**Background**

Survey, security and search teams often need to see what lies behind the next hill, from places without a runway. They need a small electric flying-wing reconnaissance aircraft that two people carry, launch by bungee and recover by parachute. It sends live video and flies on an autopilot.

**Goals**

- Cruise at 65 km/h for at least 60 minutes, and dash at 110 km/h.
- Carry a steadied video camera that sees from the horizon to straight down and stays level in banks of up to 40 degrees.
- Accept a complete camera module of up to 300 g in place of the standard one.
- Sink under the canopy at no more than 7 m/s, and keep the camera off the ground at touchdown.
- Let the crew cut the motor's supply from outside.
- Let a workshop change motor, servos and radios with hand tools.

**Constraints**

- Take-off mass with the standard camera: 2.5 kg at most.
- Ready to fly, it fits a case of 900 x 500 x 150 mm inside.
- Power comes from the crews' own lithium packs: 14.8 V, 5.2 Ah, 135 x 45 x 34 mm, 435 g, with XT60 plugs. The propulsion is rated at about 530 W.
- The bungee pulls with up to 120 N. The opening canopy pulls with up to 500 N.
- It works in drizzle and from wet grass.
- Volume: 200 aircraft a year.
- The maker is a small aircraft firm. In house or at regular suppliers it has machining, sheet metal, welding, casting, plastics moulding and forming, printing, woodworking, textiles, electronics assembly and painting. It doesn't lay up fibre laminates.

# The design

## What launch, cruise and canopy ask

Summing the groups gives an estimated take-off mass of 2.60 kg, or 25.5 N.

- **Cruise:** chords of 307 mm at the root and 216 mm at the tip, on an 810 mm span, give 0.213 m² with the body's strip. At 65 km/h the dynamic pressure is 200 Pa, so the lift coefficient is 25.5 / (0.213 x 200) = 0.60.
- **Launch:** 120 / 25.5 = 4.7 g, pulling forward.
- **Canopy:** 500 / 25.5 = 20 g. This sizes the spar and the riser's pin.
- **Energy:** I estimate 90 W for cruise and 8 W for electronics. One pack gives 5.2 x 14.8 x 0.85 / 98 = 0.67 h, or 40 minutes. Two give 80, so there are two.

## Where the heavy things go

| Choice | Taken | Alternative | Why it loses |
|---|---|---|---|
| Propeller | Nose | Tail | The 158 g motor would move about 408 mm aft and take the centre of gravity 25 mm with it, behind the neutral point |
| Packs | One in each wing root | Both in the body | Stacked they are 68 mm high in about 87 mm of room. The 42 mm camera ball no longer fits under them |
| Canopy's exit | Belly | Top | The aircraft would land on its belly, with the camera only 6 mm off the ground |
| Blades | Folding | Fixed | Stopped upright, a fixed blade stands 93 mm above the spine and takes the landing; a folded one stands 17 mm above it |

The packs lie along the leading edge, as far forward as the wing is thick enough. The centre of gravity then falls about 217 mm ahead of the fins' rear edge, and the neutral point at about 210 mm (both estimates). That is a margin of only 3% of the mean chord, and I expect nose and propeller to take about half of it, so the aircraft depends on its autopilot. Flying wings usually keep about 5% after such losses, so this one needs more sweep; how much must be worked out, and the case has 67 mm of length left. The straight main spar must then end short of the tips, where only 37 mm of wing lie ahead of it. The section's underside stays full far aft, which removes the nose-down moment that a tail would otherwise balance.

## A wing without laminate

Formed ABS skins, 0.9 mm thick, are bonded to a ribbed foam core. Bending goes into a 12 x 1 mm tube of 7075-T6 that runs through both wings.

At 20 g, a pack 79 mm and 0.45 kg of wing about 180 mm from the body's side give 196 x (0.435 x 0.079 + 0.45 x 0.18) = 22.6 N m. Over a section modulus of 87.8 mm³ that is 258 MPa, about half the yield strength. Launch gives about 61 MPa. A 6 mm rear tube stops the wing from turning about the main one.

Fins of 2.5 mm sheet close the tips. They reach the floor, so the aircraft stands on them and on two skids beside the camera.

## Propeller that folds out of the way

A bought 790 rpm/V outrunner drives the propeller directly. At 10,500 rpm the 216 mm pitch advances 136 km/h. Dash needs less than the estimated 0.26 N m at 130 km/h; the motor gives 0.30 N m continuously and 0.42 N m at peak.

Each 7.5 g blade, with its centre at 66 mm radius, pulls outward with about 600 N. In double shear its 3 mm pin sees 43 MPa. The controller brakes the motor, and the blades fold back up to 70 degrees before the canopy opens.

## Elevons, latch and camera axes

- **Elevons:** at full throw and 130 km/h each needs about 0.15 N m (800 Pa x 0.0133 m² x 0.039 m x an assumed coefficient of 0.35). A 20 mm arm and a 32 mm horn multiply the servo's torque by 1.6, to 0.56 N m rated and 1.76 N m peak. A full-length aramid strip is the hinge.
- **Latch:** it holds a few newtons at 18 mm, against a servo peak of 0.4 N m.
- **Camera:** the balanced ball needs about 0.001 N m on each axis; the direct motors are rated at 0.006 N m. The yoke clears the body's sides by about 2 mm.

## Coming down on its back

The latch frees a sprung lid, which swings 180 degrees back under the tail. The riser runs outside the belly to a 6 mm pin under the centre of gravity, so the aircraft hangs level and upside down.

At 500 N the pin bends at 250 x 24.8 / 21.2 = 292 MPa, which hardened stainless steel carries, as it yields above 1000 MPa. Each printed skid sees 250 / (6 x 2.5) = 17 MPa in bearing and 250 / (2 x 4.2 x 2.5) = 12 MPa in tearing out; PA12 breaks at about 48 MPa in tension. A 1.3 m canopy with a drag coefficient of 0.8 gives about 6.3 m/s, or 6.5 m/s with the heavy module.

## Pieces at 200 aircraft a year

| Pieces | Material | Process | What it asks of the shape |
|---|---|---|---|
| Wing skins | ABS | Thermoformed, trimmed | Open shells that part at the leading edge |
| Cores | Foam | Moulded | 1 degree draft; pockets open below |
| Spars | Aluminium 7075-T6 | Sawn tube | Straight, 802 mm |
| Fins | ABS | Routed sheet | Flat |
| Body, elevons, fairings, tip ribs, servo frames, battery trays, hatches, covers, lid, camera mount, yoke and shells | PA12 | Powder printed | Ways out for the powder |
| Root ribs, horns, firewall, nose tray | Phenolic laminate | Routed | Flat |
| Motor plate, launch hook | Stainless steel 304 | Laser cut; hook bent | One thickness |
| Equipment tray | Aluminium 5052-H32 | Laser cut | Flat |
| Servo arms, latch | Aluminium 6061-T6 | Cut, spline broached | Through spline |
| Hub | Aluminium 6061-T6 | Milled, anodised | Rounded fork corners |
| Blades | PA6-GF30 | Injection moulded | Draft on heel and lug |
| Blade pins | 42CrMo4 | Turned, nickel plated | Clip groove |
| Pushrods | Stainless steel 304 | Cut wire, threaded | Straight |
| Lid spring | Spring steel 301 | Wound | Two straight legs |
| Hinge strips | Aramid cloth | Cut | Flat |
| Arming plug's collar | Rubber sheet | Cut | Flat |
| Boards | FR4 | Etched, soldered, varnished | Sockets masked |

Motor, controller, servos, gimbal motors, camera, radios, backup capacitors, canopy, plugs and fasteners are bought.

## Leads and hoses

Each pack has a 40 A fuse on the power board. 14 AWG wire feeds the motor through an arming plug that reaches out of the right hatch. Video and gimbal have fuses of their own, so a short there leaves the controls alive. The servo lead and aerial cable share a channel in each core, on the left with the two air hoses. The 5 V latch servo has a different plug from the 7.4 V elevon servos.

## Building it and getting back in

1. Set the inserts in the body and bond the spars through it.
2. Bond core, tray, servo frame, ribs, elevon and upper skin into a half wing, and slide it onto the spars.
3. Bond the spars and lay the leads while the wing is open below, and seal leads and hoses where they enter the servo frames. Then close it with the lower skin, on a bead of sealant round each frame.
4. Fit the elevon servos from below, screw on their covers, and bond on the fins.
5. Slide motor, firewall, controller and radios into the nose as one unit, held by four screws.
6. Fit boards and camera from below, then canopy, lid, belly cover and riser pin.
7. Fit propeller and packs, and tape over the hatches' edges. The arming plug goes in last.

Each elevon servo has its own socket in the wing, so it changes without opening a bond.

## Check against the brief

- **60 minutes at 65 km/h:** to be tested; 80 estimated.
- **110 km/h:** to be tested; about 130 estimated.
- **Camera:** roll met, with 45 degrees each way for banks of 40. Tilt runs from level to 90 degrees down from the body, but straight down isn't shown: cruise lifts the nose, and the stops leave only 5 degrees more. That angle must be worked out and the tilt stop's groove lengthened to suit. A clear view of the horizon straight ahead is missed: the launch hook hangs just above the middle of the picture, and the camera looks through the propeller's disc. The hook must fold flat against the nose after launch; I ask the buyer whether a view through the disc will do.
- **300 g module:** to be tested. Take-off mass becomes about 2.8 kg.
- **7 m/s, camera spared:** to be tested. A folded blade that stops upright stands above the spine and may touch first; blade and fork must be worked out for that blow.
- **Motor cut from outside:** met, by the arming plug.
- **Hand-tool service:** met for motor, servos and radio units; the aerials are bonded inside the wing tips, and I ask the buyer whether they count as radios.
- **2.5 kg:** missed by about 4%, at an estimated 2.60 kg. At least 100 g, and what the other changes add, must come off wing skins and body walls, which then need the load tests below.
- **Case:** to be checked once the sweep is set; now about 810 x 433 x 109 mm with the blades level, about 126 mm high with them folded upright.
- **Packs and 530 W:** met; each bay is 139 x 47 mm for a pack of 135 x 45, and 36 A x 14.8 V = 533 W.
- **120 N launch:** to be tested. The spar holds; the lower skin's corner beside the battery hatch needs a pull test, and inspection after the first launches.
- **500 N canopy pull:** to be tested. Pin, skids and spar hold by the sums above; the printed body between them needs a pull test.
- **Drizzle and wet grass:** to be tested. The servo covers' slots for the arms are open, and through an open frame damp would pass from there to the battery bays. The servo frames are therefore closed toward the wing, with sealant round leads and hoses and along the lower skin. The elevon servos are splash-proof, and their plugs are packed with silicone grease. The belly's air outlets face up after landing, right over the autopilot board; the boards are varnished, and their plugs get the same grease. The latch servo's output stands out through the belly with an open gap round it, so this servo must be splash-proof as well. After each change of packs the crew wipes the battery hatches dry and tapes over their edges, with 12 mm tape from the kit. Round the arming plug the right hatch leaves a 1 mm gap that faces up after landing; a rubber collar inside the hatch closes it. The nose's vents draw in drizzle with the cooling air, so controller and radios must be bought sealed.
- **200 a year:** the processes suit it, but capacity isn't shown: 21 printed pieces per aircraft make 4200 a year, whose printing hours must be worked out. Not costed.

The latch needs power to open, so without a backup a failed supply would drop the aircraft. A 5 F capacitor module on the autopilot board takes over for autopilot and latch servo, which draw 1.9 A at most. Between 5 and 4.5 V, with about 0.2 V lost inside it, it lasts 5 x (0.5 - 0.2) / 1.9 = 0.8 s; the latch turns in 0.2 s. It is full about 50 s after the packs are plugged in. The autopilot then frees the lid at once, but only in flight, which for it begins with a pull of 2 g for 0.2 s and ends after 10 s of lying still: the lid stays shut when the crew unplugs the packs. A dead autopilot or latch servo still drops the aircraft; that stays open until a second release, independent of both, is added. If the packs themselves fail, the controller can't brake the motor, so the canopy may open with the propeller still turning and its blades unfolded; a test must show that canopy and riser clear them. The battery check before launch stays essential.

## Open points

The model below still lacks these changes, all needed before its release: sweep with a shorter main spar, lower mass, splash-proof latch servo, sealed controller and radios, second release, longer tilt groove and folding hook. The buyer's answers on the view and the aerials are needed by then too.

design.py (build123d, millimetres) builds the pieces and their assembly, and ends with product, the parts list, where each made piece names the folder of its shop programs. Its other words: bodies: what moves as one, the first standing still; joins: how the copies of a body hold; joints: a tree, each at 0 in the pose drawn; stops: copies that meet at the end of a range; loops: pins that close a linkage; springs: their two ends; cables: drawn only; order: each copy with the way it comes from, and how far; show: about six seconds of the product at work; yearly: how many are made in a year; spec: the ratings, loads, sizes and flows of such a product; drives: what moves each axis; tools: tool points with their payload; balances: it walks, flies, swims or balances. Part 1 of 3:

FILE: design.py
"""Bungee-launched tailless camera aircraft. x runs to the right wing, y forward from the fins' rear edge, z up from the floor."""

import functools
import math

from build123d import *


# ---- Wing
SPAN, BODY_W, FIN_T = 810, 50, 2.5
ROOT_X, TIP_X = BODY_W / 2, SPAN / 2 - FIN_T
CHORD_Z = 61  # height of the leading edge, where the two skins meet
STATIONS = (0, 0.03, 0.12, 0.3, 0.55, 0.85, 1)  # shares of the chord; the heights below are taken from CHORD_Z
ROOT = dict(nose=311, tail=4, top=(0, 16, 31, 39, 27.5, 3.5, -9.5), bottom=(0, -14, -25, -32, -32, -23, -12))
TIP = dict(nose=215, tail=-1, top=(0, 14, 26.5, 32, 26, 6.5, -2), bottom=(0, -6.5, -11, -13, -13, -11.5, -4.5))
# The underside stays full far aft, which reflexes the mean line: the wing has no nose-down moment, and cruises with its elevons 2 degrees up.
SWEEP = math.degrees(math.atan2(ROOT["nose"] - TIP["nose"], TIP_X - ROOT_X))
SKIN = 0.9
SEAM = 0.15  # bond line at a skin's edge
CORE_IN, RIB_IN = 1.1, 1.5  # how far what is bonded to the skins, and other rigid pieces, lie under the outer surface
PLAY = 0.5  # round hatches and covers
MAIN_SPAR = dict(y=172, z=61, d=12, wall=1)
REAR_SPAR = dict(y=66, z=59, d=6, wall=0.5)
SPAR_L, SPAR_PLAY = 802, 0.2
CORE_RIBS, CORE_RIB_T, CORE_NOSE, CORE_TAIL, CORE_CUT, CORE_R, DRAFT = (80, 140, 199, 269, 332), 6, 14, 11, 8, 4, 1
SHUT_OFF = 3  # lean of the core's pockets above the leading edge, where the halves of its mould shut on each other
CHANNEL = dict(y=157.5, z=54, d=8)  # open below, for servo lead, aerial lead and hoses
ROOT_RIB_T, TIP_RIB_T, TIP_WEB, TIP_RIM = 1.5, 5, 0.8, 2
SLEEVE_L, SLEEVE_WALL = 24, 1.5  # the tip rib's sockets for the spars
ROOT_WINDOWS = ((100, 55, 40, 30), (143, 58, 32, 34), (221, 77, 58, 32), (225, 46, 44, 18), (274, 64, 28, 40))  # y, z, length, height
LEAD_HOLE = (190, 49, 12, 14)  # signal leads with their plugs, and hoses, from the wing into the body
POWER_WINDOW = (222, 81, 48, 16)  # battery and arming leads with their sockets, from the body into the wing
ROOT_STUB_Y, TIP_STUB_Y = 11, 4  # fixed trailing edge at each end of an elevon

# ---- Fins
FIN_TOP = ((0, 63), (40, 69))
FIN_FOOT, FIN_ROOT, FIN_R = 46, (108, 50), (16, 25)
FIN_PEGS, PEG_D, PEG_L = ((84, 66), (152, 69)), 4, 1.4  # y, z of the pegs that locate a fin while it is bonded

# ---- Elevons; their frame has x along the hinge, y forward
ELEVON_L, ELEVON_WALL, ELEVON_RIBS, END_GAP, HINGE_GAP, BEVEL, THROW = 341, 0.8, 5, 1.5, 2, 20, 20
HINGE_SWEEP, HINGE_RISE = 2.4, 0.6
HINGE = Plane(Pos(54, 47.5, 62.6) * Rot(0, 0, -HINGE_SWEEP) * Rot(0, -HINGE_RISE, 0))
STRIP_W, STRIP_T, STRIP_SLOPE = 16, 0.5, 15  # aramid cloth, just under the top surface
STRIP = Plane(HINGE.location * Rot(STRIP_SLOPE, 0, 0))
ESCAPE_D, ESCAPE_AT = 4, (-11, -9)  # lets the powder out

# ---- Elevon drive, in the hinge's frame
SERVO = dict(t=10, w=30, h=35.5, axis=7.5, lug_t=1.5)
SERVO_LUGS = ((-10.5, -8), (-10.5, -28), (25.5, -8))  # along the case's width and along its shaft
SPLINE = dict(teeth=25, d=5, root=4.4, length=1.9, neck=2.7, neck_d=6.5)  # standard 25-tooth servo output
ROD_X, SERVO_Y, SERVO_Z, ARM_L, LEVER_T = 194, 75, -12, 20, 2
ARM_R, ARM_TIP_R, PIN_D, PIN_HOLE = 4.5, 2.5, 1.6, 1.65
ROD_Z = SERVO_Z - ARM_L
HORN_ROOT = ((-11, -10), (-25, -10), (-25, -19), (-11, -19))
CLEVIS = dict(w=5.4, h=4.6, gap=2.4, throat=7, length=19, thread=7)
CLEVIS_PIN = dict(d=PIN_D, grip=CLEVIS["w"] + 0.1, head=(2.8, 0.6), groove=(1.2, 0.35), end=1)  # groove for a DIN 6799 clip
ROD_D, ROD_THREAD, ROD_IN = 2, 9, 6
ROD_L = SERVO_Y - 2 * (CLEVIS["length"] - ROD_IN)
FRAME = dict(x=177.5, y=82.5, l=65, w=55, top=-4.5, wall=1, seat=-20)
SERVO_SOCKET = (201, 92)  # the wing's lead ends here, so that a servo is changed through its cover
COVER_L, COVER_W, COVER_R, COVER_T, COVER_SCREWS = 57, 49, 4, 1.2, (49, 41)
ARM_SLOT, GUARD_L = (9, 27), 16
PITOT = dict(x=168, y=100, d=4, head=(6, 7), mast=22, tube=40, nipple=(2.2, 3), pitch=3.2)  # under the left wing, outside the propeller's wash

# ---- Battery bays, square to the leading edge
BAY = Plane(Pos(104, 248, CHORD_Z) * Rot(0, 0, -SWEEP))  # as far forward as the wing is thick enough, for balance
PACK = dict(l=135, w=45, h=34, z=-14.5)  # standard 4S 5.2 Ah pack
BAY_L, BAY_W, BAY_REAR, BAY_WALL, BAY_LEDGE, BAY_R = 139, 47, -64, 1, 3, 2  # the plug's well lies behind the pack
BAY_LIMITS = (32, 186)  # least x and y of the well, which keep it off root rib and main spar
BAY_TOP, DECK_Z, LEADS_Z = PACK["z"] + PACK["h"], -5, 26  # ceilings of the pack's room, of the well, and of the leads' way above it
SPAR_EYES, SPAR_EYE_W, ROOT_POST = (110, 153), 4, ((253, 257), (46, 72))  # where a tray hangs on the main spar, and bears on the root rib
HATCH_X, HATCH_LAP, HATCH_R = (30, 184), 2.5, 5
HATCH_RIBS, HATCH_RIB, NAIL_NOTCH = (-18, 4), (1.2, 4), (6, 2)  # places; thickness, height; radius, depth
MAGNETS, MAGNET_D, MAGNET_T, MAGNET_Z = ((-76, 20), (76, -16)), 8, 3, -11
STRAP_W, STRAP_T = 20, 0.8
XT60 = dict(l=16, w=8, h=15.5, grip=8, pitch=7.2, flange=(31, 9, 2), screws=25)  # standard XT60 plug and panel socket
BATTERY_AT, ARMING_AT, SEAT = (-26, -43.5), (16, -43.5), (34, 7)  # the sockets look down at the hatch, with 16 mm for a finger on each side; length and height of their seats
KEY_L, KEY_EYE = 47, (22, 15)  # the arming plug's grip reaches out through the hatch, and ends in a ring for a finger
COLLAR = (3, 1.5)  # width and thickness of the rubber round the arming plug

# ---- Body
NOSE_Y, NOSE_W, TAPER_Y, TAIL_Y, BODY_WALL, BODY_R = 369, 46, 310, 9, 1.4, 2.5
SPINE = ((TAIL_Y, 55), (40, 85), (80, 103.5), (135, 109), (200, 104.5), (280, 96.5), (NOSE_Y, 89))
BELLY_Z, BELLY_R = 10, 60
BELLY = ((NOSE_Y, 47), (254, BELLY_Z), (120, BELLY_Z), (TAIL_Y, 47))
INSIDE_X = ROOT_X - BODY_WALL
RIB_T, BOSS_H, TRAY_BOSS = 1.2, 4, (5.8, 9)
BULKHEAD_Y, WELL_END = 181.5, 318  # the belly is open between these
BELLY_END, BELLY_SCREWS, BELLY_SCREW_Z, BELLY_BOSS, BELLY_RIB = 259, (206, 248), 17, (9, 7), (1.6, 6)
SPLASH_Y, SPLASH_NOTCH, AIR_OUTLETS = 238.5, (5, 7), ((12, 3), 3, 5)  # wall behind the camera's well; size, count and pitch of the cooling air's outlets
SKID = ((199, 25), (199, 12), (232, 10), (250, 0), (268, 0), (275, 18), (298, 25), (303, 0), (309, 0), (311, 22), (316, 31), (316, 36), (290, 33), (270, 25))  # the camera looks out between its two feet
SKID_X, SKID_R = 26.6, 2
HOOK = dict(back=20, l=24, deep=10, t=1.5, flange=14, screw_x=8, pitch=13, throat=8, slot=3, pad=8)  # under the nose, so that the bungee pulls within 12 degrees of the line to the centre of gravity

# ---- Motor and propeller
MOTOR_Z, MOTOR_D, MOTOR_L, MOTOR_BASE, MOTOR_SHAFT, MOTOR_CONE = 68, 36, 48, 13, 5, 5
MOTOR_OUTLET = 8  # depth of the leads' way in the base
MOTOR_HOLES = ((12.5, 0), (-12.5, 0), (0, 9.5), (0, -9.5))  # standard 19 x 25 motor base
PLATE_W, PLATE_H, PLATE_R, PLATE_T, FIREWALL_T, NOSE_SCREWS = 43, 39, 2, 2.5, 4, (35, 31)
NOSE_BOSS = (4, 8)  # reach from the screw, and length, of the posts in the nose's corners
VENTS, VENT_D, SHAFT_HOLE = ((-9, 9), (-9, -9), (9, -9)), 8, 8
GROMMET = dict(at=(10, 9.5), bore=7.5, neck=9.5, d=11, lip=1)
FIREWALL_Y = NOSE_Y - PLATE_T - FIREWALL_T
PROP_R, FOLD_R, FOLD_Z, FOLD_PIN = 134, 18, 7.5, 3
HUB_W, HUB_H, HUB_END_R, HUB_SCREWS, HUB_CBORE, FORK_W, FORK_DEEP, FORK_R = 12, 12, 4.5, 16, (6, 4), 8.3, 5.3, 1.6
ROOT_W, ROOT_R, HEEL_L, HEEL_W = 8, 3.5, 5.1, 4.6  # standard 8 mm folding blade root on a 3 mm pin
PROP_PITCH, CAMBER = 216, 0.05  # both blades have the same hand
BLADE_SHANK = ((20, 7, 0, 4.4), (26, 8, 12, 4.2), (34, 16, 27, 3.8))  # radius, width, angle, thickness; it lies flatter than the pitch, and folds clear of the motor's bell
BLADE_PADDLE = ((50, 23, 3.4), (72, 27, 3), (96, 24, 2.4), (116, 16, 1.8), (128, 8, 1.4), (PROP_R, 2.5, 1.2))  # radius, width, thickness
BLADE = (*BLADE_SHANK, *[(radius, width, math.degrees(math.atan2(PROP_PITCH, 2 * math.pi * radius)), thick) for radius, width, thick in BLADE_PADDLE])
FOLD_RANGE, FOLD_LUG = (-4, 70), (-1.7, 3, 6.2)  # the heel and the lug meet the fork's floor; folded, the blades turn clear of body and hook
BLADE_PIN = dict(d=FOLD_PIN - 0.03, grip=HUB_W + 0.1, head=(5, 1), groove=(2.3, 0.7), end=1.2)  # groove for a DIN 6799 clip

# ---- Parachute
LID_PIN_Y, LID_W, LID_T, LID_RIB, LID_OPEN = 80, 2 * (INSIDE_X - PLAY), 1.2, (1.4, 5), 180
LID_BARREL, LID_LUG, LID_HOLE, LID_DROP = 3.5, 3.8, 3.3, 0.2  # the pin lies LID_DROP under the belly's surface
HINGE_PIN = BLADE_PIN | dict(d=3, grip=BODY_W + 0.5)
LID_SLOPE = math.degrees(math.atan2(BELLY[3][1] - BELLY_Z, BELLY[2][0] - TAIL_Y))
LID_PIN_Z = BELLY_Z + (BELLY[2][0] - LID_PIN_Y) * math.tan(math.radians(LID_SLOPE)) - LID_DROP
SPRING = dict(wire=0.8, r=2.6, coils=20, pitch=0.85, leg=14, rise=15, preload=210)  # 44 N mm shut, 6 N mm open
SPRING_TURN = 360 * SPRING["coils"] + 90 + SPRING["rise"]
SPRING_L, SPRING_ROOM = SPRING["pitch"] * SPRING_TURN / 360, 20
LATCH_Y, LATCH_L, LATCH_TIP_R, LATCH_PAD = 192, 18, 3.5, 0.5
LATCH_SERVO = dict(t=12, w=23, h=24, axis=6, lug_t=1.5, lug_z=6, lug_out=2.3)
LATCH_Z = BELLY_Z - LATCH_PAD
CHUTE = ((92, 27), (120, 18), (BULKHEAD_Y - 0.5, 17), (BULKHEAD_Y - 0.5, 50), (162, 50), (162, 98), (92, 98))
CHUTE_W, CHUTE_RIBS, BRIDLE_D = 46, (10, 45), 2.5  # the ribs' pitch and lower end
RISER = dict(y=221, z=18, x=15, slot=(4, 12))  # the riser's pin lies at the centre of gravity with the canopy out, so the aircraft hangs level on its back
RISER_PIN = dict(d=6, grip=2 * SKID_X + 0.3, head=(10, 2), groove=(5, 0.75), end=2)  # groove for a DIN 6799 clip

# ---- Camera mount
BALL = Vector(0, 290, 27)
BALL_R, BALL_W, BALL_WALL, BALL_FRONT, LENS_X, BALL_SCREWS = 21, 32, 1.3, 19, -3, 30
CAMERA = dict(side=19, back=-10, front=7, lens_d=14, lens=16)
WINDOW_D, WINDOW_T, WINDOW_Y, BEZEL_D = 16, 1, 16.5, 19
GIMBAL_D, GIMBAL_H, GIMBAL_BORE, GIMBAL_PCD, GIMBAL_PLATE = 22, 8, 3, 12, 2.5
YOKE_IN, YOKE_T, YOKE_ARM, YOKE_R, YOKE_BACK, YOKE_SWING = 17, 4, 3, 9, 25, 21.4  # it swings 2.2 clear of the body's sides
POST_Y = -YOKE_BACK - YOKE_T - GIMBAL_H
POST_W, MOUNT_W, MOUNT_T, MOUNT_DAMPERS = 24, 43, 2, [(x, y) for x in (-17, 17) for y in (247, 312)]
BEARING, SEAT_D, PIVOT_L, PIVOT_DEEP = (3, 7, 3), 7.03, 8, 5  # bore, outside, width; the bearing is bonded in its seat
ROLL, TILT, OVERRUN = 45, 90, 5  # the stops lie OVERRUN past the working range
ROLL_STOP, TILT_STOP = dict(r=14.5, d=3, l=4.5), dict(r=6.5, d=2, l=6, groove=2.6, deep=2.2)

# ---- Electronics
TRAY_Y, TRAY_W, TRAY_Z, TRAY_T = (184, 317), 46, 70, 1.5
TRAY_SCREWS = [(x, y) for x in (-20, 20) for y in (188, 299)]
TRAY_WINDOW, TRAY_NOTCH, NOTCH_DEEP = (211, 20, 38), (211, 18), 5  # both lie behind the camera's well, whose roof is closed
DAMPER_D, DAMPER_H, BOARD_T, BOARD_R = 8, 10, 1.6, 3
PILOT_Y, PILOT_SIZE, PILOT_HOLES = 210.5, (40, 54), (30.5, 30.5)  # standard 30.5 mm board pattern
POWER_Y, POWER_Z, POWER_SIZE, POWER_HOLES = 244, 89.6, (42, 84), (30.5, 76)  # it hangs under the roof, face down
SOCKETS = {"XH3": (9.9, 5.75, 7), "XH8": (22.4, 5.75, 7), "PH3": (7.9, 4.5, 6), "PH4": (9.9, 4.5, 6), "GH4": (8.25, 4.25, 4.05), "GH6": (10.75, 4.25, 4.05)}  # JST XH, PH and GH
PLUG_OUT, SOCKET_WALL, WIRE_HOLE = 2, 0.6, 3
PILOT_SOCKETS = {"left servo": ("XH3", 13, -23, 0), "latch": ("PH4", 0, -23, 0), "right servo": ("XH3", -13, -23, 0), "power": ("XH8", 15.5, 0, 90), "satellite": ("GH6", -15.5, 0, 90),
                 "radio": ("GH4", 14.4, 23, 0), "airspeed": ("GH4", 4.8, 23, 0), "gimbal": ("GH4", -4.8, 23, 0), "motor": ("GH4", -14.4, 23, 0)}  # kind, x, y, turn
POWER_SOCKETS = {"link": ("XH8", -17, -8.5, 90), "video": ("PH3", -17, 28.5, 90), "gimbal": ("PH3", 17, 28.5, 90)}
WIRE_PADS = {"right battery": ((-7.5, -30), (-7.5, -37.2)), "left battery": ((7.5, -30), (7.5, -37.2)), "motor": ((3.6, -3), (-3.6, -3))}  # plus, minus
NOSE_TRAY_Y, NOSE_TRAY_W, NOSE_TRAY_Z, NOSE_TRAY_T, RAIL = (326, FIREWALL_Y), 41, 69, 2, (18.8, 1.3)
ESC, ESC_Y, TIE_Y, TIE_W, TIE_T = (24, 44, 10), 312, 323, 2.5, 1
BULLET, BULLETS_X = dict(d=3.5, l=7, sleeve=(4.2, 9)), (0.8, 5.2, 9.6)  # standard 3.5 mm motor plugs
RADIO, RADIO_X, RADIO_Y, RADIO_HOLES = (17, 32, 8), 9.5, 345, 24
GPS, GPS_Y, GPS_Z = (25, 25, 8), 135, 98
AIRSPEED, AIRSPEED_AT = (13, 9, 16), (-15, BULKHEAD_Y + RIB_T + 4.5, 22)
GIMBAL_BOARD, GIMBAL_BOARD_Z, GIMBAL_SOCKET_X = (26, 6, 18), 38, -7.5
AERIAL, AERIAL_AT = (1, 50, 12), (118, 69)
BACKUP, BACKUP_Y = (20, 30, 10), 1.5  # capacitors under the autopilot board, between its sockets

# ---- Holes for screws
M2_HOLE, M3_HOLE, M2_SINK, M3_SINK, INSERT_D, INSERT_L, LONG_INSERT_L = 2.4, 3.4, 4.5, 6.8, 4, 4, 5.7
PRESS = 0.03
BOND = 0.1  # play of pins that are bonded in
SMALL_PILOT, SMALL_HOLE, LARGE_PILOT, LARGE_HOLE = 1.7, 2.5, 2.3, 3.2  # thread-forming screws 2.2 and 2.9

UP, DOWN = (Align.CENTER, Align.CENTER, Align.MIN), (Align.CENTER, Align.CENTER, Align.MAX)
FAR = 100


# ================================================================ Outer forms
def between(key, x):
    """A size of the wing section at x."""
    share = (x - ROOT_X) / (TIP_X - ROOT_X)
    mix = lambda a, b: a + (b - a) * share
    return [*map(mix, ROOT[key], TIP[key])] if key in ("top", "bottom") else mix(ROOT[key], TIP[key])


def surface(x, side, wall):
    """The top or bottom line of the section at x, from the nose aft, lying wall under the outside."""
    nose, chord = between("nose", x), between("nose", x) - between("tail", x)
    points = [Vector(nose - s * chord, CHORD_Z + h) for s, h in zip(STATIONS, between(side, x))]
    steps = [math.sqrt(s) for s in STATIONS]
    ends = [Vector(0, (points[1].Y - CHORD_Z) / steps[1]), Vector(-2 * chord, (points[-1].Y - points[-2].Y) / (1 - steps[-2]))]
    line = Edge.make_spline(points, ends, parameters=steps, scale=False)
    if not wall:
        return line
    steps, inward = [0.99 * k / 24 for k in range(25)], wall if side == "top" else -wall
    spots = [(line.position_at(0), ends[0])] + [(Vector(line.geom_adaptor().Value(u)), line.derivative_at(line.param_at_point(Vector(line.geom_adaptor().Value(u))), 1)) for u in steps[1:]]
    points = [p + Vector(-way.Y, way.X).normalized() * inward for p, way in spots]
    return Edge.make_spline(points, ends, parameters=steps, scale=False)


@functools.cache
def aerofoil(x, wall=0.0):
    top, bottom = surface(x, "top", wall), surface(x, "bottom", wall)
    return Face(Wire([top, Edge.make_line(top @ 1, bottom @ 1), bottom]))


@functools.cache
def wing(wall=0.0):
    """The right half wing with its elevon, running a little past both ends; with wall, what lies that deep inside it."""
    with BuildPart() as form:
        for x in (ROOT_X - 6 - wall, TIP_X + 6 + wall):
            with BuildSketch(Plane.YZ.offset(x)):
                add(aerofoil(x, wall))
        loft(ruled=True)
    return form.part


def lifted(height):
    """The wing raised by height: taken from a piece, it leaves a wall along the underside."""
    return wing().moved(Pos(0, 0, height))


def block(xs, ys, zs, plane=Plane.XY, radius=0):
    """A block between these limits on plane, with round upright edges."""
    with BuildPart() as part:
        with BuildSketch(plane.offset(zs[0])):
            with Locations((sum(xs) / 2, sum(ys) / 2)):
                RectangleRounded(xs[1] - xs[0], ys[1] - ys[0], radius) if radius else Rectangle(xs[1] - xs[0], ys[1] - ys[0])
        extrude(amount=zs[1] - zs[0])
    return part.part


def about(size, middle=0):
    return middle - size / 2, middle + size / 2


def fixed_wing(xs, zs=(0, 2 * CHORD_Z), gap=HINGE_GAP / 2):
    """The room ahead of the hinge line."""
    with BuildPart() as room:
        add(block(xs, (0, NOSE_Y), zs))
        split(bisect_by=Plane(HINGE.from_local_coords((0, gap, 0)), z_dir=HINGE.y_dir))
    return room.part


def mirrored(right):
    with BuildPart() as left:
        mirror(right, about=Plane.YZ)
    return left.part


def moved_in(points, wall):
    """The corners of a closed, clockwise outline, moved in by wall."""
    points = [*map(Vector, points)]
    normals = [(b - a).normalized().cross(Vector(0, 0, 1)) for a, b in zip(points, [*points[1:], points[0]])]
    return [p + (m + n) * (wall / (1 + m.dot(n))) for p, m, n in zip(points, [normals[-1], *normals], normals)]


def side_view(wall):
    """The body from the side, wall under its outside."""
    spine = Edge.make_spline(SPINE)
    corners = moved_in([*(spine @ (k / 16) for k in range(17)), *BELLY], wall)
    top, belly = corners[:-len(BELLY)], corners[-len(BELLY):]
    with BuildSketch() as view:
        with BuildLine():
            Spline(top)
            Line(top[-1], belly[0])
            FilletPolyline(belly, radius=BELLY_R - wall)
            Line(belly[-1], top[0])
        make_face()
    return view.sketch


@functools.cache
def hull(wall=0.0):
    """The body's outer form; with wall, the room inside it."""
    with BuildPart() as form:
        with BuildSketch(Plane.YZ):
            add(side_view(wall))
        extrude(amount=ROOT_X + 1, both=True)
        with BuildSketch():
            with BuildLine():
                side = Line((ROOT_X - wall, 0), (ROOT_X - wall, TAPER_Y))
                TangentArc(side @ 1, (NOSE_W / 2 - wall, NOSE_Y + 0.5), tangent=side % 1)
                mirror(about=Plane.YZ)
                Line((wall - ROOT_X, 0), (ROOT_X - wall, 0))
                Line((wall - NOSE_W / 2, NOSE_Y + 0.5), (NOSE_W / 2 - wall, NOSE_Y + 0.5))
            make_face()
        extrude(amount=2 * CHORD_Z, mode=Mode.INTERSECT)
        fillet([e for e in form.edges() if abs((e @ 0).Y - (e @ 1).Y) > 0.1 and abs(e.center().X) > ROOT_X - 5], BODY_R - wall)
    return form.part


# ================================================================ Wing
@functools.cache
def make_right_upper_skin():
    with BuildPart() as skin:
        add(fixed_wing((ROOT_X + SEAM, TIP_X - SEAM), (CHORD_Z + BOND, 2 * CHORD_Z)))
        add(wing(), mode=Mode.INTERSECT)
        add(wing(SKIN), mode=Mode.SUBTRACT)
    return skin.part


def bay_plan(xs, front, grow, radius):
    """A battery bay from below: its ends lie along the body, its sides along the leading edge, and the main spar cuts off a corner."""
    with BuildSketch() as outline:
        with Locations(Pos(BAY.origin.X, BAY.origin.Y) * Rot(0, 0, -SWEEP) * Pos(0, (front + BAY_REAR) / 2)):
            Rectangle(2 * BAY_L, front - BAY_REAR + 2 * grow)
        with Locations((sum(xs) / 2, BAY_LIMITS[1] - grow)):
            Rectangle(xs[1] - xs[0], 2 * BAY_L, align=(Align.CENTER, Align.MIN), mode=Mode.INTERSECT)
        fillet(outline.vertices(), radius)
    return outline.sketch


def hatch_outline(grow=0.0):
    return bay_plan((HATCH_X[0] - grow, HATCH_X[1] + grow), BAY_W / 2, HATCH_LAP + grow, HATCH_R + grow)


def cover_outline(grow=0.0):
    """The servo cover from below."""
    middle = HINGE.from_local_coords((FRAME["x"], FRAME["y"], FRAME["seat"]))
    with BuildSketch() as outline:
        with Locations((middle.X, middle.Y)):
            RectangleRounded(COVER_L + 2 * grow, COVER_W + 2 * grow, COVER_R + grow, rotation=-HINGE_SWEEP)
    return outline.sketch


@functools.cache
def make_right_lower_skin():
    with BuildPart() as skin:
        add(fixed_wing((ROOT_X + SEAM, TIP_X - SEAM), (0, CHORD_Z - BOND)))
        add(wing(), mode=Mode.INTERSECT)
        add(wing(SKIN), mode=Mode.SUBTRACT)
        with BuildSketch():
            add(hatch_outline(PLAY))
            add(cover_outline(PLAY))
        extrude(amount=CHORD_Z, mode=Mode.SUBTRACT)
    return skin.part


def make_left_upper_skin():
    return mirrored(make_right_upper_skin())


def make_left_lower_skin():
    return mirrored(make_right_lower_skin())


def frame_room(grow, zs):
    return block(about(FRAME["l"] + 2 * grow, FRAME["x"]), about(FRAME["w"] + 2 * grow, FRAME["y"]), zs, HINGE, COVER_R + grow)


def pack_room(grow, zs):
    return block(about(BAY_L + 2 * grow), about(BAY_W + 2 * grow), zs, BAY, BAY_R + grow)


def well_outline(grow):
    """Behind the pack, and a little way under it."""
    return bay_plan((BAY_LIMITS[0] - grow, SPAR_EYES[1] + SPAR_EYE_W + grow), -BAY_W / 2 + 2 * BAY_R, grow, BAY_R + grow)


def plug_well(grow, zs):
    with BuildPart() as well:
        with BuildSketch(Plane.XY.offset(CHORD_Z + zs[0])):
            add(well_outline(grow))
        extrude(amount=zs[1] - zs[0])
    return well.part


def bay_flange(grow):
    """The room of the battery tray's flange, along the lower skin."""
    with BuildPart() as flange:
        extrude(hatch_outline(BAY_LEDGE + grow), amount=CHORD_Z)
        add(wing(CORE_IN + BAY_WALL + grow).moved(Pos(0, -BAY_WALL, 0)), mode=Mode.SUBTRACT)  # thicker toward the nose
    return flange.part


@functools.cache
def core_pockets():
    """What opens the core from below: slots for spars and leads, rooms for battery tray and servo frame."""
    grow, ceiling = BAY_WALL + 0.1, BAY_TOP + BAY_WALL + 0.1
    lean = ceiling * math.tan(math.radians(SHUT_OFF))  # the pack's room fits its tray at the ceiling, and widens from there
    with BuildPart() as pockets:
        with BuildSketch(Plane.YZ):
            for slot in (MAIN_SPAR, REAR_SPAR, CHANNEL):
                with Locations((slot["y"], slot["z"] - 15)):
                    SlotCenterToCenter(30, slot["d"] + SPAR_PLAY, rotation=90)
        extrude(amount=SPAN)
        with BuildSketch(BAY) as pack:
            RectangleRounded(BAY_L + 2 * (grow + lean), BAY_W + 2 * (grow + lean), BAY_R + grow + lean)
        with BuildSketch(BAY) as gap:  # the ribs end where they would run out thin over the pack
            with Locations((0, BAY_W / 2 + grow + lean)):
                Rectangle(BAY_L, CORE_CUT + grow + 2 * lean, align=(Align.CENTER, Align.MAX))
        with BuildSketch(Plane.XY.offset(CHORD_Z)) as well:
            add(well_outline(grow))
        for plan, height in ((pack, ceiling), (gap, 40), (well, LEADS_Z)):
            extrude(plan.sketch, amount=height, taper=SHUT_OFF)
            extrude(plan.sketch, amount=-40)
        add(frame_room(0.1, (-35, FRAME["top"] + 0.1)))
    return pockets.part


@functools.cache
def make_right_core():
    # Nose bar, tail bar and ribs in one moulding of closed-cell foam; the windows keep it as light as a solid core of aircraft foam
    with BuildPart() as core:
        add(fixed_wing((ROOT_X + ROOT_RIB_T, TIP_X - TIP_RIB_T)))
        add(wing(CORE_IN), mode=Mode.INTERSECT)
        with BuildSketch(Plane.XY.offset(CHORD_Z)) as windows:
            tail = lambda x: HINGE.origin.Y - (x - HINGE.origin.X) * math.tan(math.radians(HINGE_SWEEP)) + CORE_TAIL
            Polygon(*[(x, tail(x)) for x in (0, SPAN / 2 + 10)], *[(x, between("nose", x) - CORE_NOSE) for x in (SPAN / 2 + 10, 0)], align=None)
            with Locations([(x, NOSE_Y / 2) for x in CORE_RIBS]):
                Rectangle(CORE_RIB_T, NOSE_Y, mode=Mode.SUBTRACT)
            fillet(windows.vertices(), CORE_R)
        extrude(amount=42, both=True, taper=-DRAFT, mode=Mode.SUBTRACT)
        add(core_pockets(), mode=Mode.SUBTRACT)
        add(block((-1, ELEVON_L + 5), (-STRIP_W, STRIP_W / 2 + PLAY), (-STRIP_T / 2, 5), STRIP), mode=Mode.SUBTRACT)  # rebate for the hinge strip
        add(bay_flange(0.1), mode=Mode.SUBTRACT)
    return core.part


def make_left_core():
    return mirrored(make_right_core())


def spar(size):
    with BuildPart() as tube:
        with BuildSketch(Plane.YZ):
            Circle(size["d"] / 2)
            Circle(size["d"] / 2 - size["wall"], mode=Mode.SUBTRACT)
        extrude(amount=SPAR_L / 2, both=True)
    return tube.part


def make_main_spar():
    return spar(MAIN_SPAR)


def make_rear_spar():
    return spar(REAR_SPAR)


def spar_holes():
    with BuildSketch() as holes:
        for size in (MAIN_SPAR, REAR_SPAR):
            with Locations((size["y"], size["z"])):
                Circle((size["d"] + SPAR_PLAY) / 2)
    return holes.sketch


def make_root_rib():
    """Flat, with the aircraft's y and z as its x and y."""
    with BuildPart() as rib:
        with BuildSketch():
            add(aerofoil(ROOT_X + ROOT_RIB_T, RIB_IN))
            with Locations((HINGE.origin.Y + 3, CHORD_Z)):
                Rectangle(FAR, FAR, align=(Align.MAX, Align.CENTER), mode=Mode.SUBTRACT)
            add(spar_holes(), mode=Mode.SUBTRACT)
            for y, z, length, height in (*ROOT_WINDOWS, LEAD_HOLE):
                with Locations((y, z)):
                    RectangleRounded(length, height, 4, mode=Mode.SUBTRACT)
        extrude(amount=ROOT_RIB_T)
    return rib.part


@functools.cache
def make_right_tip_rib():
    """Closes the tip. It is bonded to both skins and by two sleeves to the spars, and carries the fin and the fixed trailing edge outside the elevon."""
    inner, mouth = Plane.YZ.offset(TIP_X - TIP_RIB_T), Plane.YZ.offset(TIP_X - SLEEVE_L)
    with BuildPart() as rib:
        add(fixed_wing((TIP_X - TIP_RIB_T, TIP_X), gap=0))
        add(wing(CORE_IN), mode=Mode.INTERSECT)
        with BuildPart():
            add(block((ELEVON_L + END_GAP, ELEVON_L + 20), (-FAR, HINGE_GAP / 2 - SEAM), about(FAR), HINGE))
            add(block((0, TIP_X), (TIP_STUB_Y, FAR), (0, FAR)), mode=Mode.INTERSECT)
            add(wing(), mode=Mode.INTERSECT)
        with BuildSketch(inner):
            with Locations((0, TIP_RIM)):
                add(aerofoil(TIP_X, RIB_IN))
            with Locations((0, -TIP_RIM)):
                add(aerofoil(TIP_X, RIB_IN), mode=Mode.INTERSECT)
            with Locations((REAR_SPAR["y"], CHORD_Z)):
                Rectangle(TIP["nose"] - REAR_SPAR["y"] - 10, FAR, align=(Align.MIN, Align.CENTER), mode=Mode.INTERSECT)
            for size in (MAIN_SPAR, REAR_SPAR):  # a post from rim to rim at each spar
                with Locations((size["y"], size["z"])):
                    Rectangle(size["d"], FAR, mode=Mode.SUBTRACT)
            with Locations(FIN_PEGS):
                Circle(PEG_D, mode=Mode.SUBTRACT)
        extrude(amount=TIP_RIB_T - TIP_WEB, mode=Mode.SUBTRACT)
        with BuildSketch(mouth):
            for size in (MAIN_SPAR, REAR_SPAR):
                with Locations((size["y"], size["z"])):
                    Circle(size["d"] / 2 + SLEEVE_WALL)
        extrude(amount=SLEEVE_L - TIP_WEB / 2)
        for size in (MAIN_SPAR, REAR_SPAR):
            with Locations(Location((mouth.origin.X, size["y"], size["z"]), (0, -90, 0))):
                CounterSinkHole((size["d"] + SPAR_PLAY) / 2, size["d"] / 2 + 0.7, SLEEVE_L - TIP_WEB, 90)
        with Locations(inner.offset(TIP_RIB_T)), Locations(FIN_PEGS):
            Cylinder((PEG_D - 2 * BOND) / 2, PEG_L, align=UP)
        chamfer(rib.edges().group_by(Axis.X)[-1], 0.3)
    return rib.part


def make_left_tip_rib():
    return mirrored(make_right_tip_rib())


def fin(face):
    """Flat, with the aircraft's y and z as its x and y; the pegs' seats are in its upper (1) or lower (0) face."""
    with BuildPart() as plate:
        with BuildSketch():
            with BuildSketch() as blade:
                Polygon((0, 0), (FIN_FOOT, 0), FIN_ROOT, (FIN_ROOT[0], CHORD_Z), *FIN_TOP[::-1], align=None)
                for corner, radius in zip(blade.vertices().group_by(Axis.Y)[0].sort_by(Axis.X), FIN_R):
                    fillet(blade.vertices().sort_by_distance(corner)[0], radius)
            with BuildSketch():
                add(aerofoil(TIP_X))
                with Locations((FIN_TOP[1][0] / 2, CHORD_Z)):
                    Rectangle(FAR, FAR, align=(Align.MAX, Align.CENTER), mode=Mode.SUBTRACT)
        extrude(amount=FIN_T)
        with Locations([Location((y, z, FIN_T * face), (0, 180 * (1 - face), 0)) for y, z in FIN_PEGS]):
            Hole(PEG_D / 2, PEG_L + BOND)
    return plate.part


def make_right_fin():
    return fin(0)


def make_left_fin():
    return fin(1)


# ================================================================ Elevons and their drives
def elevon_room(wall):
    """The room behind the hinge gap, bevelled underneath for down travel."""
    nose, deep = -HINGE_GAP / 2 - wall, 30
    with BuildPart() as room:
        with BuildSketch(Plane(HINGE.from_local_coords((wall, 0, 0)), HINGE.y_dir, HINGE.x_dir)):
            Polygon((nose, 10), (-FAR, 10), (-FAR, -deep), (nose - (deep - 1.5) * math.tan(math.radians(BEVEL)), -deep), (nose, -1.5), align=None)
        extrude(amount=ELEVON_L - 2 * wall)
    return room.part


@functools.cache
def make_right_elevon():
    (front, top), (rear, _) = HORN_ROOT[:2]
    with BuildPart() as elevon:
        add(elevon_room(0))
        add(wing(), mode=Mode.INTERSECT)
        with BuildPart(mode=Mode.SUBTRACT):
            add(elevon_room(ELEVON_WALL))
            add(wing(ELEVON_WALL), mode=Mode.INTERSECT)
            add(block((0, ELEVON_L), (-STRIP_W / 2 - 1.2, 0), (-STRIP_T / 2 - 1, 5), STRIP), mode=Mode.SUBTRACT)
            add(block(about(LEVER_T + 2.6, ROD_X), (-FAR, 0), about(FAR), HINGE), mode=Mode.SUBTRACT)
            with Locations(HINGE), Locations((ELEVON_L / 2, -FAR / 2 - 15)), GridLocations(ELEVON_L / (ELEVON_RIBS + 1), 0, ELEVON_RIBS, 1):
                Box(ELEVON_WALL, FAR, FAR, mode=Mode.SUBTRACT)
        add(block((-1, ELEVON_L + 1), (-STRIP_W / 2 - PLAY, 1), about(STRIP_T + 0.2), STRIP), mode=Mode.SUBTRACT)  # slot for the hinge strip
        add(block(about(LEVER_T + 0.2, ROD_X), (rear - 0.1, front + 0.1), (-FAR, top), HINGE), mode=Mode.SUBTRACT)  # slot for the horn
        with Locations(HINGE), Locations((0, *ESCAPE_AT), (ELEVON_L, *ESCAPE_AT)):
            Cylinder(ESCAPE_D / 2, 6, rotation=(0, 90, 0), mode=Mode.SUBTRACT)
    return elevon.part


def make_left_elevon():
    return mirrored(make_right_elevon())


def make_hinge_strip():
    with BuildPart() as strip:
        with BuildSketch():
            Rectangle(ELEVON_L, STRIP_W)
        extrude(amount=STRIP_T)
    return strip.part


def make_horn():
    """Flat, in its y-z plane, about the hinge line."""
    with BuildPart() as horn:
        with BuildSketch(Plane.YZ):
            with BuildSketch():
                with BuildLine():
                    Line(HORN_ROOT[2], HORN_ROOT[3])
                    CenterArc((0, ROD_Z), ARM_TIP_R + 0.5, 0, 360)
                make_hull()
            Polygon(*HORN_ROOT, align=None)
            with Locations((0, ROD_Z)):
                Circle(PIN_HOLE / 2, mode=Mode.SUBTRACT)
        extrude(amount=LEVER_T / 2, both=True)
    return horn.part


def spline_points(grow=0.0):
    """The corners of the 25-tooth serration."""
    turn = 180 / SPLINE["teeth"]
    return [(r * math.sin(math.radians(k * turn)), r * math.cos(math.radians(k * turn))) for k in range(2 * SPLINE["teeth"]) for r in [(SPLINE["root"] if k % 2 else SPLINE["d"]) / 2 + grow]][::-1]


def lever(length, tip_r, pin_hole=0):
    """A lever on a servo's spline, pointing to +y."""
    with BuildPart() as arm:
        with BuildSketch():
            with BuildLine():
                lean = math.degrees(math.asin((ARM_R - tip_r) / length))
                hub = CenterArc((0, 0), ARM_R, 180 - lean, 180 + 2 * lean)
                tip = CenterArc((0, length), tip_r, lean, 180 - 2 * lean)
                Line(hub @ 1, tip @ 0)
                Line(tip @ 1, hub @ 0)
            make_face()
            Polygon(*spline_points(0.02), align=None, mode=Mode.SUBTRACT)
        extrude(amount=LEVER_T)
        if pin_hole:
            with Locations((0, length, LEVER_T)):
                Hole(pin_hole / 2)
    return arm.part


def make_servo_arm():
    return lever(ARM_L, ARM_TIP_R, PIN_HOLE)


def make_pushrod():
    with BuildPart() as rod:
        Cylinder(ROD_D / 2, ROD_L)
    return rod.part


def cover_screws():
    return [(FRAME["x"] + x, FRAME["y"] + y) for x in about(COVER_SCREWS[0]) for y in about(COVER_SCREWS[1])]


SERVO_X = ROD_X - LEVER_T / 2 - SPLINE["neck"]  # the face that the output stands on
LUG_Z = SERVO_Z + SERVO["lug_t"] / 2
LUG_SPOTS = [(SERVO_X + along, SERVO_Y + across) for across, along in SERVO_LUGS]


@functools.cache
def servo_frame(hoses):
    """A tub, open below and closed toward the wing, bonded between two ribs of the core."""
    ceiling = FRAME["top"] - FRAME["wall"]
    with BuildPart() as frame:
        add(frame_room(0, (-35, FRAME["top"])))
        with BuildPart(mode=Mode.SUBTRACT):
            add(frame_room(-FRAME["wall"], (-40, ceiling)))
            add(lifted(RIB_IN + FRAME["wall"] + 0.2), mode=Mode.INTERSECT)
        extrude(cover_outline(-2), amount=CHORD_Z - 7, mode=Mode.SUBTRACT)
        add(lifted(RIB_IN + 0.05), mode=Mode.INTERSECT)
        with Locations(HINGE.offset(FRAME["seat"])), Locations(cover_screws()):
            Cylinder(3, ceiling - FRAME["seat"], align=UP)
            Cylinder(3.3, 12, align=DOWN, mode=Mode.SUBTRACT)
            Cylinder(SMALL_PILOT / 2, 8, align=UP, mode=Mode.SUBTRACT)
        with Locations(HINGE.offset(LUG_Z)), Locations(LUG_SPOTS):
            Cylinder(2.6, ceiling - LUG_Z, align=UP)
            Cylinder(SMALL_PILOT / 2, ceiling - LUG_Z, align=UP, mode=Mode.SUBTRACT)
        if hoses:
            with Locations(HINGE), Locations((PITOT["x"], FRAME["y"] + FRAME["w"] / 2, SERVO_Z + 1)):
                Cylinder(CHANNEL["d"] / 2 + 0.5, 6, rotation=(90, 0, 0), mode=Mode.SUBTRACT)  # way for the hoses
        add(block(about(3, SERVO_SOCKET[0]), about(6, SERVO_SOCKET[1]), (ceiling - 1, FAR), HINGE, 1), mode=Mode.SUBTRACT)  # way for the socket's lead
    return frame.part


def make_right_servo_frame():
    return servo_frame(hoses=False)


def make_left_servo_frame():
    return mirrored(servo_frame(hoses=True))


@functools.cache
def servo_cover(pitot):
    with BuildPart() as cover:
        extrude(cover_outline(), amount=CHORD_Z - 5)
        add(lifted(COVER_T), mode=Mode.SUBTRACT)
        with Locations(HINGE.offset(FRAME["seat"])):
            with Locations(cover_screws()):
                Cylinder(3, 12, align=DOWN)
            if pitot:
                with Locations((PITOT["x"], PITOT["y"])):
                    Cylinder(PITOT["head"][0] / 2 + 1.5, 12, align=DOWN)
        add(wing(), mode=Mode.INTERSECT)
        with BuildPart():  # guard ahead of the servo's arm
            start = SERVO_Y + ARM_SLOT[1] / 2 + 1
            with BuildSketch(Plane(HINGE.from_local_coords((ROD_X, 0, 0)), HINGE.y_dir, HINGE.x_dir)) as guard:
                Polygon((start, FRAME["seat"]), (start, ROD_Z - 4), (start + 4, ROD_Z - 4), (start + GUARD_L, FRAME["seat"] - 5.5), (start + GUARD_L, FRAME["seat"]), align=None)
                fillet(guard.vertices().group_by(Axis.Y)[0], 1.5)
            extrude(amount=2, both=True)
            add(lifted(COVER_T / 2), mode=Mode.SUBTRACT)
        add(block(about(ARM_SLOT[0], ROD_X), about(ARM_SLOT[1], SERVO_Y), (-40, 0), HINGE, 2), mode=Mode.SUBTRACT)
        with Locations(HINGE.offset(FRAME["seat"] - 1.2)):
            with Locations(cover_screws()):
                Cylinder(SMALL_HOLE / 2, 4, mode=Mode.SUBTRACT)
                Cylinder(2.2, 12, align=DOWN, mode=Mode.SUBTRACT)
            if pitot:
                with Locations((PITOT["x"], PITOT["y"])):
                    Cylinder(PITOT["head"][0] / 2 + BOND, 30, mode=Mode.SUBTRACT)
    return cover.part


def make_right_servo_cover():
    return servo_cover(pitot=False)


def make_left_servo_cover():
    return mirrored(servo_cover(pitot=True))


# ================================================================ Battery bays
@functools.cache
def battery_tray(seats):
    """Open below, and bonded to lower skin, root rib and main spar. The pack is strapped to its ceiling.
    Behind it is the well, where each socket comes down on its leads through a window."""
    (length, high), wide = SEAT, XT60["flange"][1]
    with BuildPart() as tray:
        add(bay_flange(0))
        add(pack_room(BAY_WALL, (-40, BAY_TOP + BAY_WALL)))
        add(plug_well(BAY_WALL, (-40, DECK_Z + BAY_WALL)))
        with Locations(BAY.offset(MAGNET_Z + MAGNET_T + 1.2)), Locations(MAGNETS):
            Cylinder(MAGNET_D / 2 + 2.4, 30, align=DOWN)
        add(block((ROOT_X + ROOT_RIB_T + BOND, BAY_LIMITS[0] + 5), *ROOT_POST))
        for x in SPAR_EYES:
            with BuildSketch(Plane.YZ.offset(x)):
                with Locations((MAIN_SPAR["y"], MAIN_SPAR["z"])):
                    Circle(MAIN_SPAR["d"] / 2 + SLEEVE_WALL + 0.5)
                wall, deck = BAY_LIMITS[1] - BAY_WALL / 2, CHORD_Z + DECK_Z + BAY_WALL / 2
                Polygon((MAIN_SPAR["y"], deck - 3), (wall, deck - 15), (wall, deck), (MAIN_SPAR["y"] + 5, MAIN_SPAR["z"] + 5), align=None)
                add(spar_holes(), mode=Mode.SUBTRACT)
            extrude(amount=SPAR_EYE_W / 2, both=True)
        for x, y in seats:
            add(block(about(length, x), about(wide + 3, y - 1.5), (DECK_Z, DECK_Z + high), BAY))
            for rib in about(length, x):
                add(block(about(1.6, rib), (y - 14, -BAY_W / 2), (DECK_Z, DECK_Z + high), BAY))
        add(wing(CORE_IN), mode=Mode.INTERSECT)
        with BuildPart(mode=Mode.SUBTRACT):  # a rebate along the front, where the formed skin is thicker
            add(block(about(2 * BAY_L), (BAY_W / 3, FAR), (-45, 0), BAY))
            extrude(hatch_outline(), amount=CHORD_Z, mode=Mode.SUBTRACT)
            add(wing(RIB_IN), mode=Mode.SUBTRACT)
        add(pack_room(0, (-45, BAY_TOP)), mode=Mode.SUBTRACT)
        add(plug_well(0, (-45, DECK_Z)), mode=Mode.SUBTRACT)
        with Locations(BAY.offset(MAGNET_Z)), Locations(MAGNETS):
            Cylinder(MAGNET_D / 2 + 1.4, 30, align=DOWN, mode=Mode.SUBTRACT)
            Cylinder(MAGNET_D / 2 + 0.1, MAGNET_T, align=UP, mode=Mode.SUBTRACT)
        for x, y in seats:
            add(block(about(length - 2, x), (y + wide / 2, -BAY_W / 2 - BAY_WALL - 1), (DECK_Z - 1, DECK_Z + high + 1), BAY), mode=Mode.SUBTRACT)
            add(block(about(XT60["l"] + PLAY, x), (y - (XT60["w"] + PLAY) / 2, y + wide), (DECK_Z - 1, DECK_Z + high + 1), BAY), mode=Mode.SUBTRACT)
            with Locations(BAY.offset(DECK_Z)), Locations([(u, y) for u in about(XT60["screws"], x)]):
                Cylinder(SMALL_PILOT / 2, high + 1, align=UP, mode=Mode.SUBTRACT)
        for y in about(PACK["w"] + 1):  # the strap's ways
            add(block(about(STRAP_W + 2), about(4, y), (BAY_TOP - 4, FAR), BAY), mode=Mode.SUBTRACT)
        for x in about(BAY_L / 2 + 10):
            add(block(about(38, x), about(BAY_W - 14), (0, FAR), BAY, 5), mode=Mode.SUBTRACT)
    return tray.part


def make_right_battery_tray():
    return battery_tray((BATTERY_AT, ARMING_AT))


def make_left_battery_tray():
    return mirrored(battery_tray((BATTERY_AT,)))


@functools.cache
def battery_hatch(arming):
    with BuildPart() as hatch:
        extrude(hatch_outline(), amount=CHORD_Z)
        add(wing(CORE_IN), mode=Mode.SUBTRACT)
        with Locations(BAY.offset(MAGNET_Z)), Locations(MAGNETS):
            Cylinder(MAGNET_D / 2 + 1.1, 30, align=DOWN)
            Cylinder(MAGNET_D / 2 + 0.1, MAGNET_T, align=DOWN, mode=Mode.SUBTRACT)
        with BuildPart():  # stiffening ribs, under the pack and across the well
            for y in HATCH_RIBS:
                add(block(about(BAY_L - 12), about(HATCH_RIB[0], y), (-40, PACK["z"] - 2 * STRAP_T), BAY))
            add(block(about(HATCH_RIB[0], (BATTERY_AT[0] + ARMING_AT[0]) / 2), (BAY_REAR + 6, HATCH_RIBS[1]), (-40, PACK["z"] - 2 * STRAP_T), BAY))
            add(lifted(SKIN + HATCH_RIB[1]), mode=Mode.SUBTRACT)
        add(wing(), mode=Mode.INTERSECT)
        with Locations(BAY), Locations((BATTERY_AT[0], BAY_REAR - HATCH_LAP - NAIL_NOTCH[0] + NAIL_NOTCH[1])):
            Cylinder(NAIL_NOTCH[0], FAR, mode=Mode.SUBTRACT)  # nail notch, over the tray's flange
        if arming:  # the hatch comes off only once the motor is disarmed
            add(block(about(XT60["l"] + 2, ARMING_AT[0]), about(XT60["w"] + 2, ARMING_AT[1]), (-FAR, 0), BAY, 1), mode=Mode.SUBTRACT)
    return hatch.part


def make_right_battery_hatch():
    return battery_hatch(arming=True)


def make_left_battery_hatch():
    return mirrored(battery_hatch(arming=False))


def make_arming_collar():
    """Cut from sheet and bonded inside the right hatch, where it closes the gap round the arming plug."""
    (x, y), (wide, thick) = ARMING_AT, COLLAR
    with BuildPart() as collar:
        add(block(about(XT60["l"] + 2 * wide, x), about(XT60["w"] + 2 * wide, y), (-40, 0), BAY, 2))
        add(wing(CORE_IN), mode=Mode.INTERSECT)
        add(lifted(CORE_IN + thick), mode=Mode.SUBTRACT)
        add(block(about(XT60["l"], x), about(XT60["w"], y), (-40, 0), BAY), mode=Mode.SUBTRACT)
    return collar.part


# ================================================================ Body
def nose_screws():
    return [(x, z) for x in about(NOSE_SCREWS[0]) for z in about(NOSE_SCREWS[1])]


NOSE = Plane((0, NOSE_Y, MOTOR_Z), (1, 0, 0), (0, 1, 0))  # z along the shaft, y downward
LID_PIN = Vector(0, LID_PIN_Y, LID_PIN_Z)
LID_BACK = LID_PIN_Y - LID_LUG - 1.2
CHIN = Plane(Pos(0, *BELLY[0]) * Rot(math.degrees(math.atan2(BELLY[0][1] - BELLY_Z, NOSE_Y - BELLY[1][0])), 0, 0) * Pos(0, -HOOK["back"], 0))  # about the hook's middle
HOOK_SCREWS = [(HOOK["screw_x"], y) for y in about(HOOK["pitch"])]


@functools.cache
def make_right_root_fairing():
    # The fixed trailing edge between body and elevon, hollow from the front; a piece of its own
    with BuildPart() as fairing:
        add(block((-FAR, -END_GAP), (-FAR, HINGE_GAP / 2), about(FAR), HINGE))
        add(block((ROOT_X, FAR), (ROOT_STUB_Y, FAR), (0, FAR)), mode=Mode.INTERSECT)
        add(wing(), mode=Mode.INTERSECT)
        with BuildPart(mode=Mode.SUBTRACT):
            add(block((ROOT_X + ROOT_RIB_T + 1, HINGE.origin.X - 4), (ROOT_STUB_Y + 6, FAR), (0, FAR)))
            add(wing(RIB_IN), mode=Mode.INTERSECT)
    return fairing.part


def make_left_root_fairing():
    return mirrored(make_right_root_fairing())


def pattern(pitches, y=0):
    return [(u, y + v) for u in about(pitches[0]) for v in about(pitches[1])]


def paired(right):
    """A feature of the body's right side, and its mirror image."""
    return [right, right.mirror(Plane.YZ)]


def skid():
    """A cheek on the body's side: it takes the riser's pin and the belly's screws, and keeps the camera off the ground."""
    with BuildPart() as cheek:
        with BuildSketch(Plane.YZ.offset(ROOT_X - BODY_R)) as side:
            Polygon(*SKID, align=None)
            fillet(side.vertices(), SKID_R)
        extrude(amount=SKID_X - ROOT_X + BODY_R)
    return cheek.part


def side_boss(y, z, radius):
    with BuildPart() as boss:
        with BuildSketch(Plane.YZ.offset(ROOT_X - BOSS_H)), Locations((y, z)):
            Circle(radius)
        extrude(amount=BOSS_H)
    return boss.part


def nose_opening(rim, ys):
    return block(about(PLATE_W - 2 * rim), about(PLATE_H - 2 * rim), (ys[0] - NOSE_Y, ys[1] - NOSE_Y), NOSE, PLATE_R - rim)

def body_room():
    """All that is hollow in the body: the inside, less what stands in it, and the openings in belly and nose."""
    across, opening = about(2 * BODY_W), about(2 * INSIDE_X - 0.1)
    rails = [(z, z + RAIL[1]) for z in (NOSE_TRAY_Z - RAIL[1] - 0.1, NOSE_TRAY_Z + NOSE_TRAY_T + 0.3)]
    with BuildPart() as room:
        add(hull(BODY_WALL))
        for y in (LID_BACK - RIB_T, BULKHEAD_Y):  # the ends of the parachute's bay
            add(block(across, (y, y + RIB_T), (0, 2 * FAR)), mode=Mode.SUBTRACT)
        add(block(across, (WELL_END, WELL_END + RIB_T), (0, NOSE_TRAY_Z - 0.3)), mode=Mode.SUBTRACT)  # front wall of the camera's well
        add(block(across, (LID_BACK - 1, LID_PIN_Y - SPRING["r"] - SPRING["wire"] / 2), about(2, LID_PIN_Z + SPRING["leg"] - 2)), mode=Mode.SUBTRACT)  # seat of the spring's leg
        for x in about(CHUTE_RIBS[0]):  # ribs that keep the canopy ahead of the lid's hinge and spring
            add(block(about(RIB_T, x), (LID_BACK - RIB_T, CHUTE[0][0] - PLAY), (CHUTE_RIBS[1], 2 * FAR)), mode=Mode.SUBTRACT)
        for y in about(GPS[1] - 6, GPS_Y):  # seat of the satellite receiver
            add(block(across, about(RIB_T, y), (GPS_Z + GPS[2], 2 * FAR)), mode=Mode.SUBTRACT)
        add(block(across, (FIREWALL_Y - RIB_T, NOSE_Y + 2), (0, FAR)), mode=Mode.SUBTRACT)  # collar round the firewall
        add(nose_opening(-0.2, (FIREWALL_Y, NOSE_Y + 2)))  # rebate for firewall and motor plate
        add(nose_opening(0.6, (FIREWALL_Y - RIB_T - 0.5, NOSE_Y)))
        for x, z in nose_screws():  # a post in each corner of the nose
            reach = lambda v: sorted((v - math.copysign(NOSE_BOSS[0], v), 2 * v))
            add(block(reach(x), reach(z), (FIREWALL_Y - NOSE_Y - NOSE_BOSS[1], FIREWALL_Y - NOSE_Y), NOSE, NOSE_BOSS[0]), mode=Mode.SUBTRACT)
        add(block((HOOK["screw_x"] - 5, BODY_W), (-HOOK["l"] / 2, HOOK["l"] / 2 - 1), (0, HOOK["pad"]), CHIN), mode=Mode.SUBTRACT)  # pad of the launch hook
        with Locations([(x, y, POWER_Z) for x, y in pattern(POWER_HOLES, POWER_Y)]):
            Cylinder(INSERT_D - 0.3, 20, align=UP, mode=Mode.SUBTRACT)  # posts of the power board
        for size in (MAIN_SPAR, REAR_SPAR):
            add(paired(side_boss(size["y"], size["z"], size["d"] / 2 + 2)), mode=Mode.SUBTRACT)
        for zs in rails:  # rails of the nose tray, open to the front
            add(paired(block((RAIL[0], ROOT_X), (NOSE_TRAY_Y[0], FIREWALL_Y - 2), zs)), mode=Mode.SUBTRACT)
        for x, y in TRAY_SCREWS[2:]:
            add(paired(block((x - TRAY_BOSS[0] / 2, ROOT_X), about(TRAY_BOSS[0], y), (TRAY_Z + TRAY_T, TRAY_Z + TRAY_T + TRAY_BOSS[1]))), mode=Mode.SUBTRACT)
        add(block(opening, (BULKHEAD_Y + RIB_T, WELL_END), (-1, 40)))  # belly and camera well
        add(block(opening, (LID_BACK, BULKHEAD_Y), (0, LID_PIN_Z + LID_LUG + 2)))  # the parachute's way out, as wide as its bay
        add(block(opening, (BULKHEAD_Y - 1, BULKHEAD_Y + RIB_T + 1), (0, BELLY_Z + LID_T)))  # the lid shuts against the bulkhead's edge
        add(paired(side_boss(LID_PIN_Y, LID_PIN_Z, LID_LUG)), mode=Mode.SUBTRACT)
    return room.part


@functools.cache
def make_body():
    with BuildPart() as body:
        add(hull())
        add(paired(skid()))
        add(paired(side_boss(LID_PIN_Y, LID_PIN_Z, LID_LUG)))
        add(body_room(), mode=Mode.SUBTRACT)
        with BuildSketch(Plane.YZ):
            for y, z, length, height in (LEAD_HOLE, POWER_WINDOW):
                with Locations((y, z)):
                    RectangleRounded(length, height, 4)
            with Locations([(y, BELLY_SCREW_Z) for y in BELLY_SCREWS]):
                Circle(LARGE_HOLE / 2)
            with Locations((LID_PIN_Y, LID_PIN_Z)):
                Circle(LID_HOLE / 2)
        extrude(amount=BODY_W, both=True, mode=Mode.SUBTRACT)
        for size, x, d in ((MAIN_SPAR, ROOT_X, MAIN_SPAR["d"]), (REAR_SPAR, ROOT_X, REAR_SPAR["d"]), (RISER, SKID_X, RISER_PIN["d"])):
            with Locations([Location((side * x, size["y"], size["z"]), (0, 90 * side, 0)) for side in (1, -1)]):
                CounterSinkHole((d + SPAR_PLAY) / 2, d / 2 + 0.6, 2 * BOSS_H, 90)
        with Locations(Plane.XZ), Locations((0, GPS_Z - 3, -BULKHEAD_Y), *[(x, REAR_SPAR["z"] + 15, -LID_BACK) for x in about(INSIDE_X)]):
            Cylinder(6, 6, mode=Mode.SUBTRACT)  # way for the receiver's plug, and for the powder from the tail
        with Locations(Plane.XY.offset(TRAY_Z + TRAY_T)), Locations(TRAY_SCREWS):
            Cylinder(LARGE_PILOT / 2, TRAY_BOSS[1], align=UP, mode=Mode.SUBTRACT)
        with Locations(Plane.XY.offset(POWER_Z)), Locations(pattern(POWER_HOLES, POWER_Y)):
            Cylinder(INSERT_D / 2, INSERT_L + 1, align=UP, mode=Mode.SUBTRACT)
        with Locations(CHIN), Locations(HOOK_SCREWS):
            Cylinder(INSERT_D / 2, HOOK["pad"] - 0.8, align=UP, mode=Mode.SUBTRACT)
        with Locations(NOSE.offset(FIREWALL_Y - NOSE_Y)), Locations(nose_screws()):
            Hole(INSERT_D / 2, LONG_INSERT_L + 1)
    return body.part


def latch_lugs():
    return [(x, LATCH_Y) for x in (-LATCH_SERVO["axis"] - LATCH_SERVO["lug_out"], LATCH_SERVO["w"] - LATCH_SERVO["axis"] + LATCH_SERVO["lug_out"])]


LATCH_SERVO_Z = LATCH_Z + SPLINE["neck"]
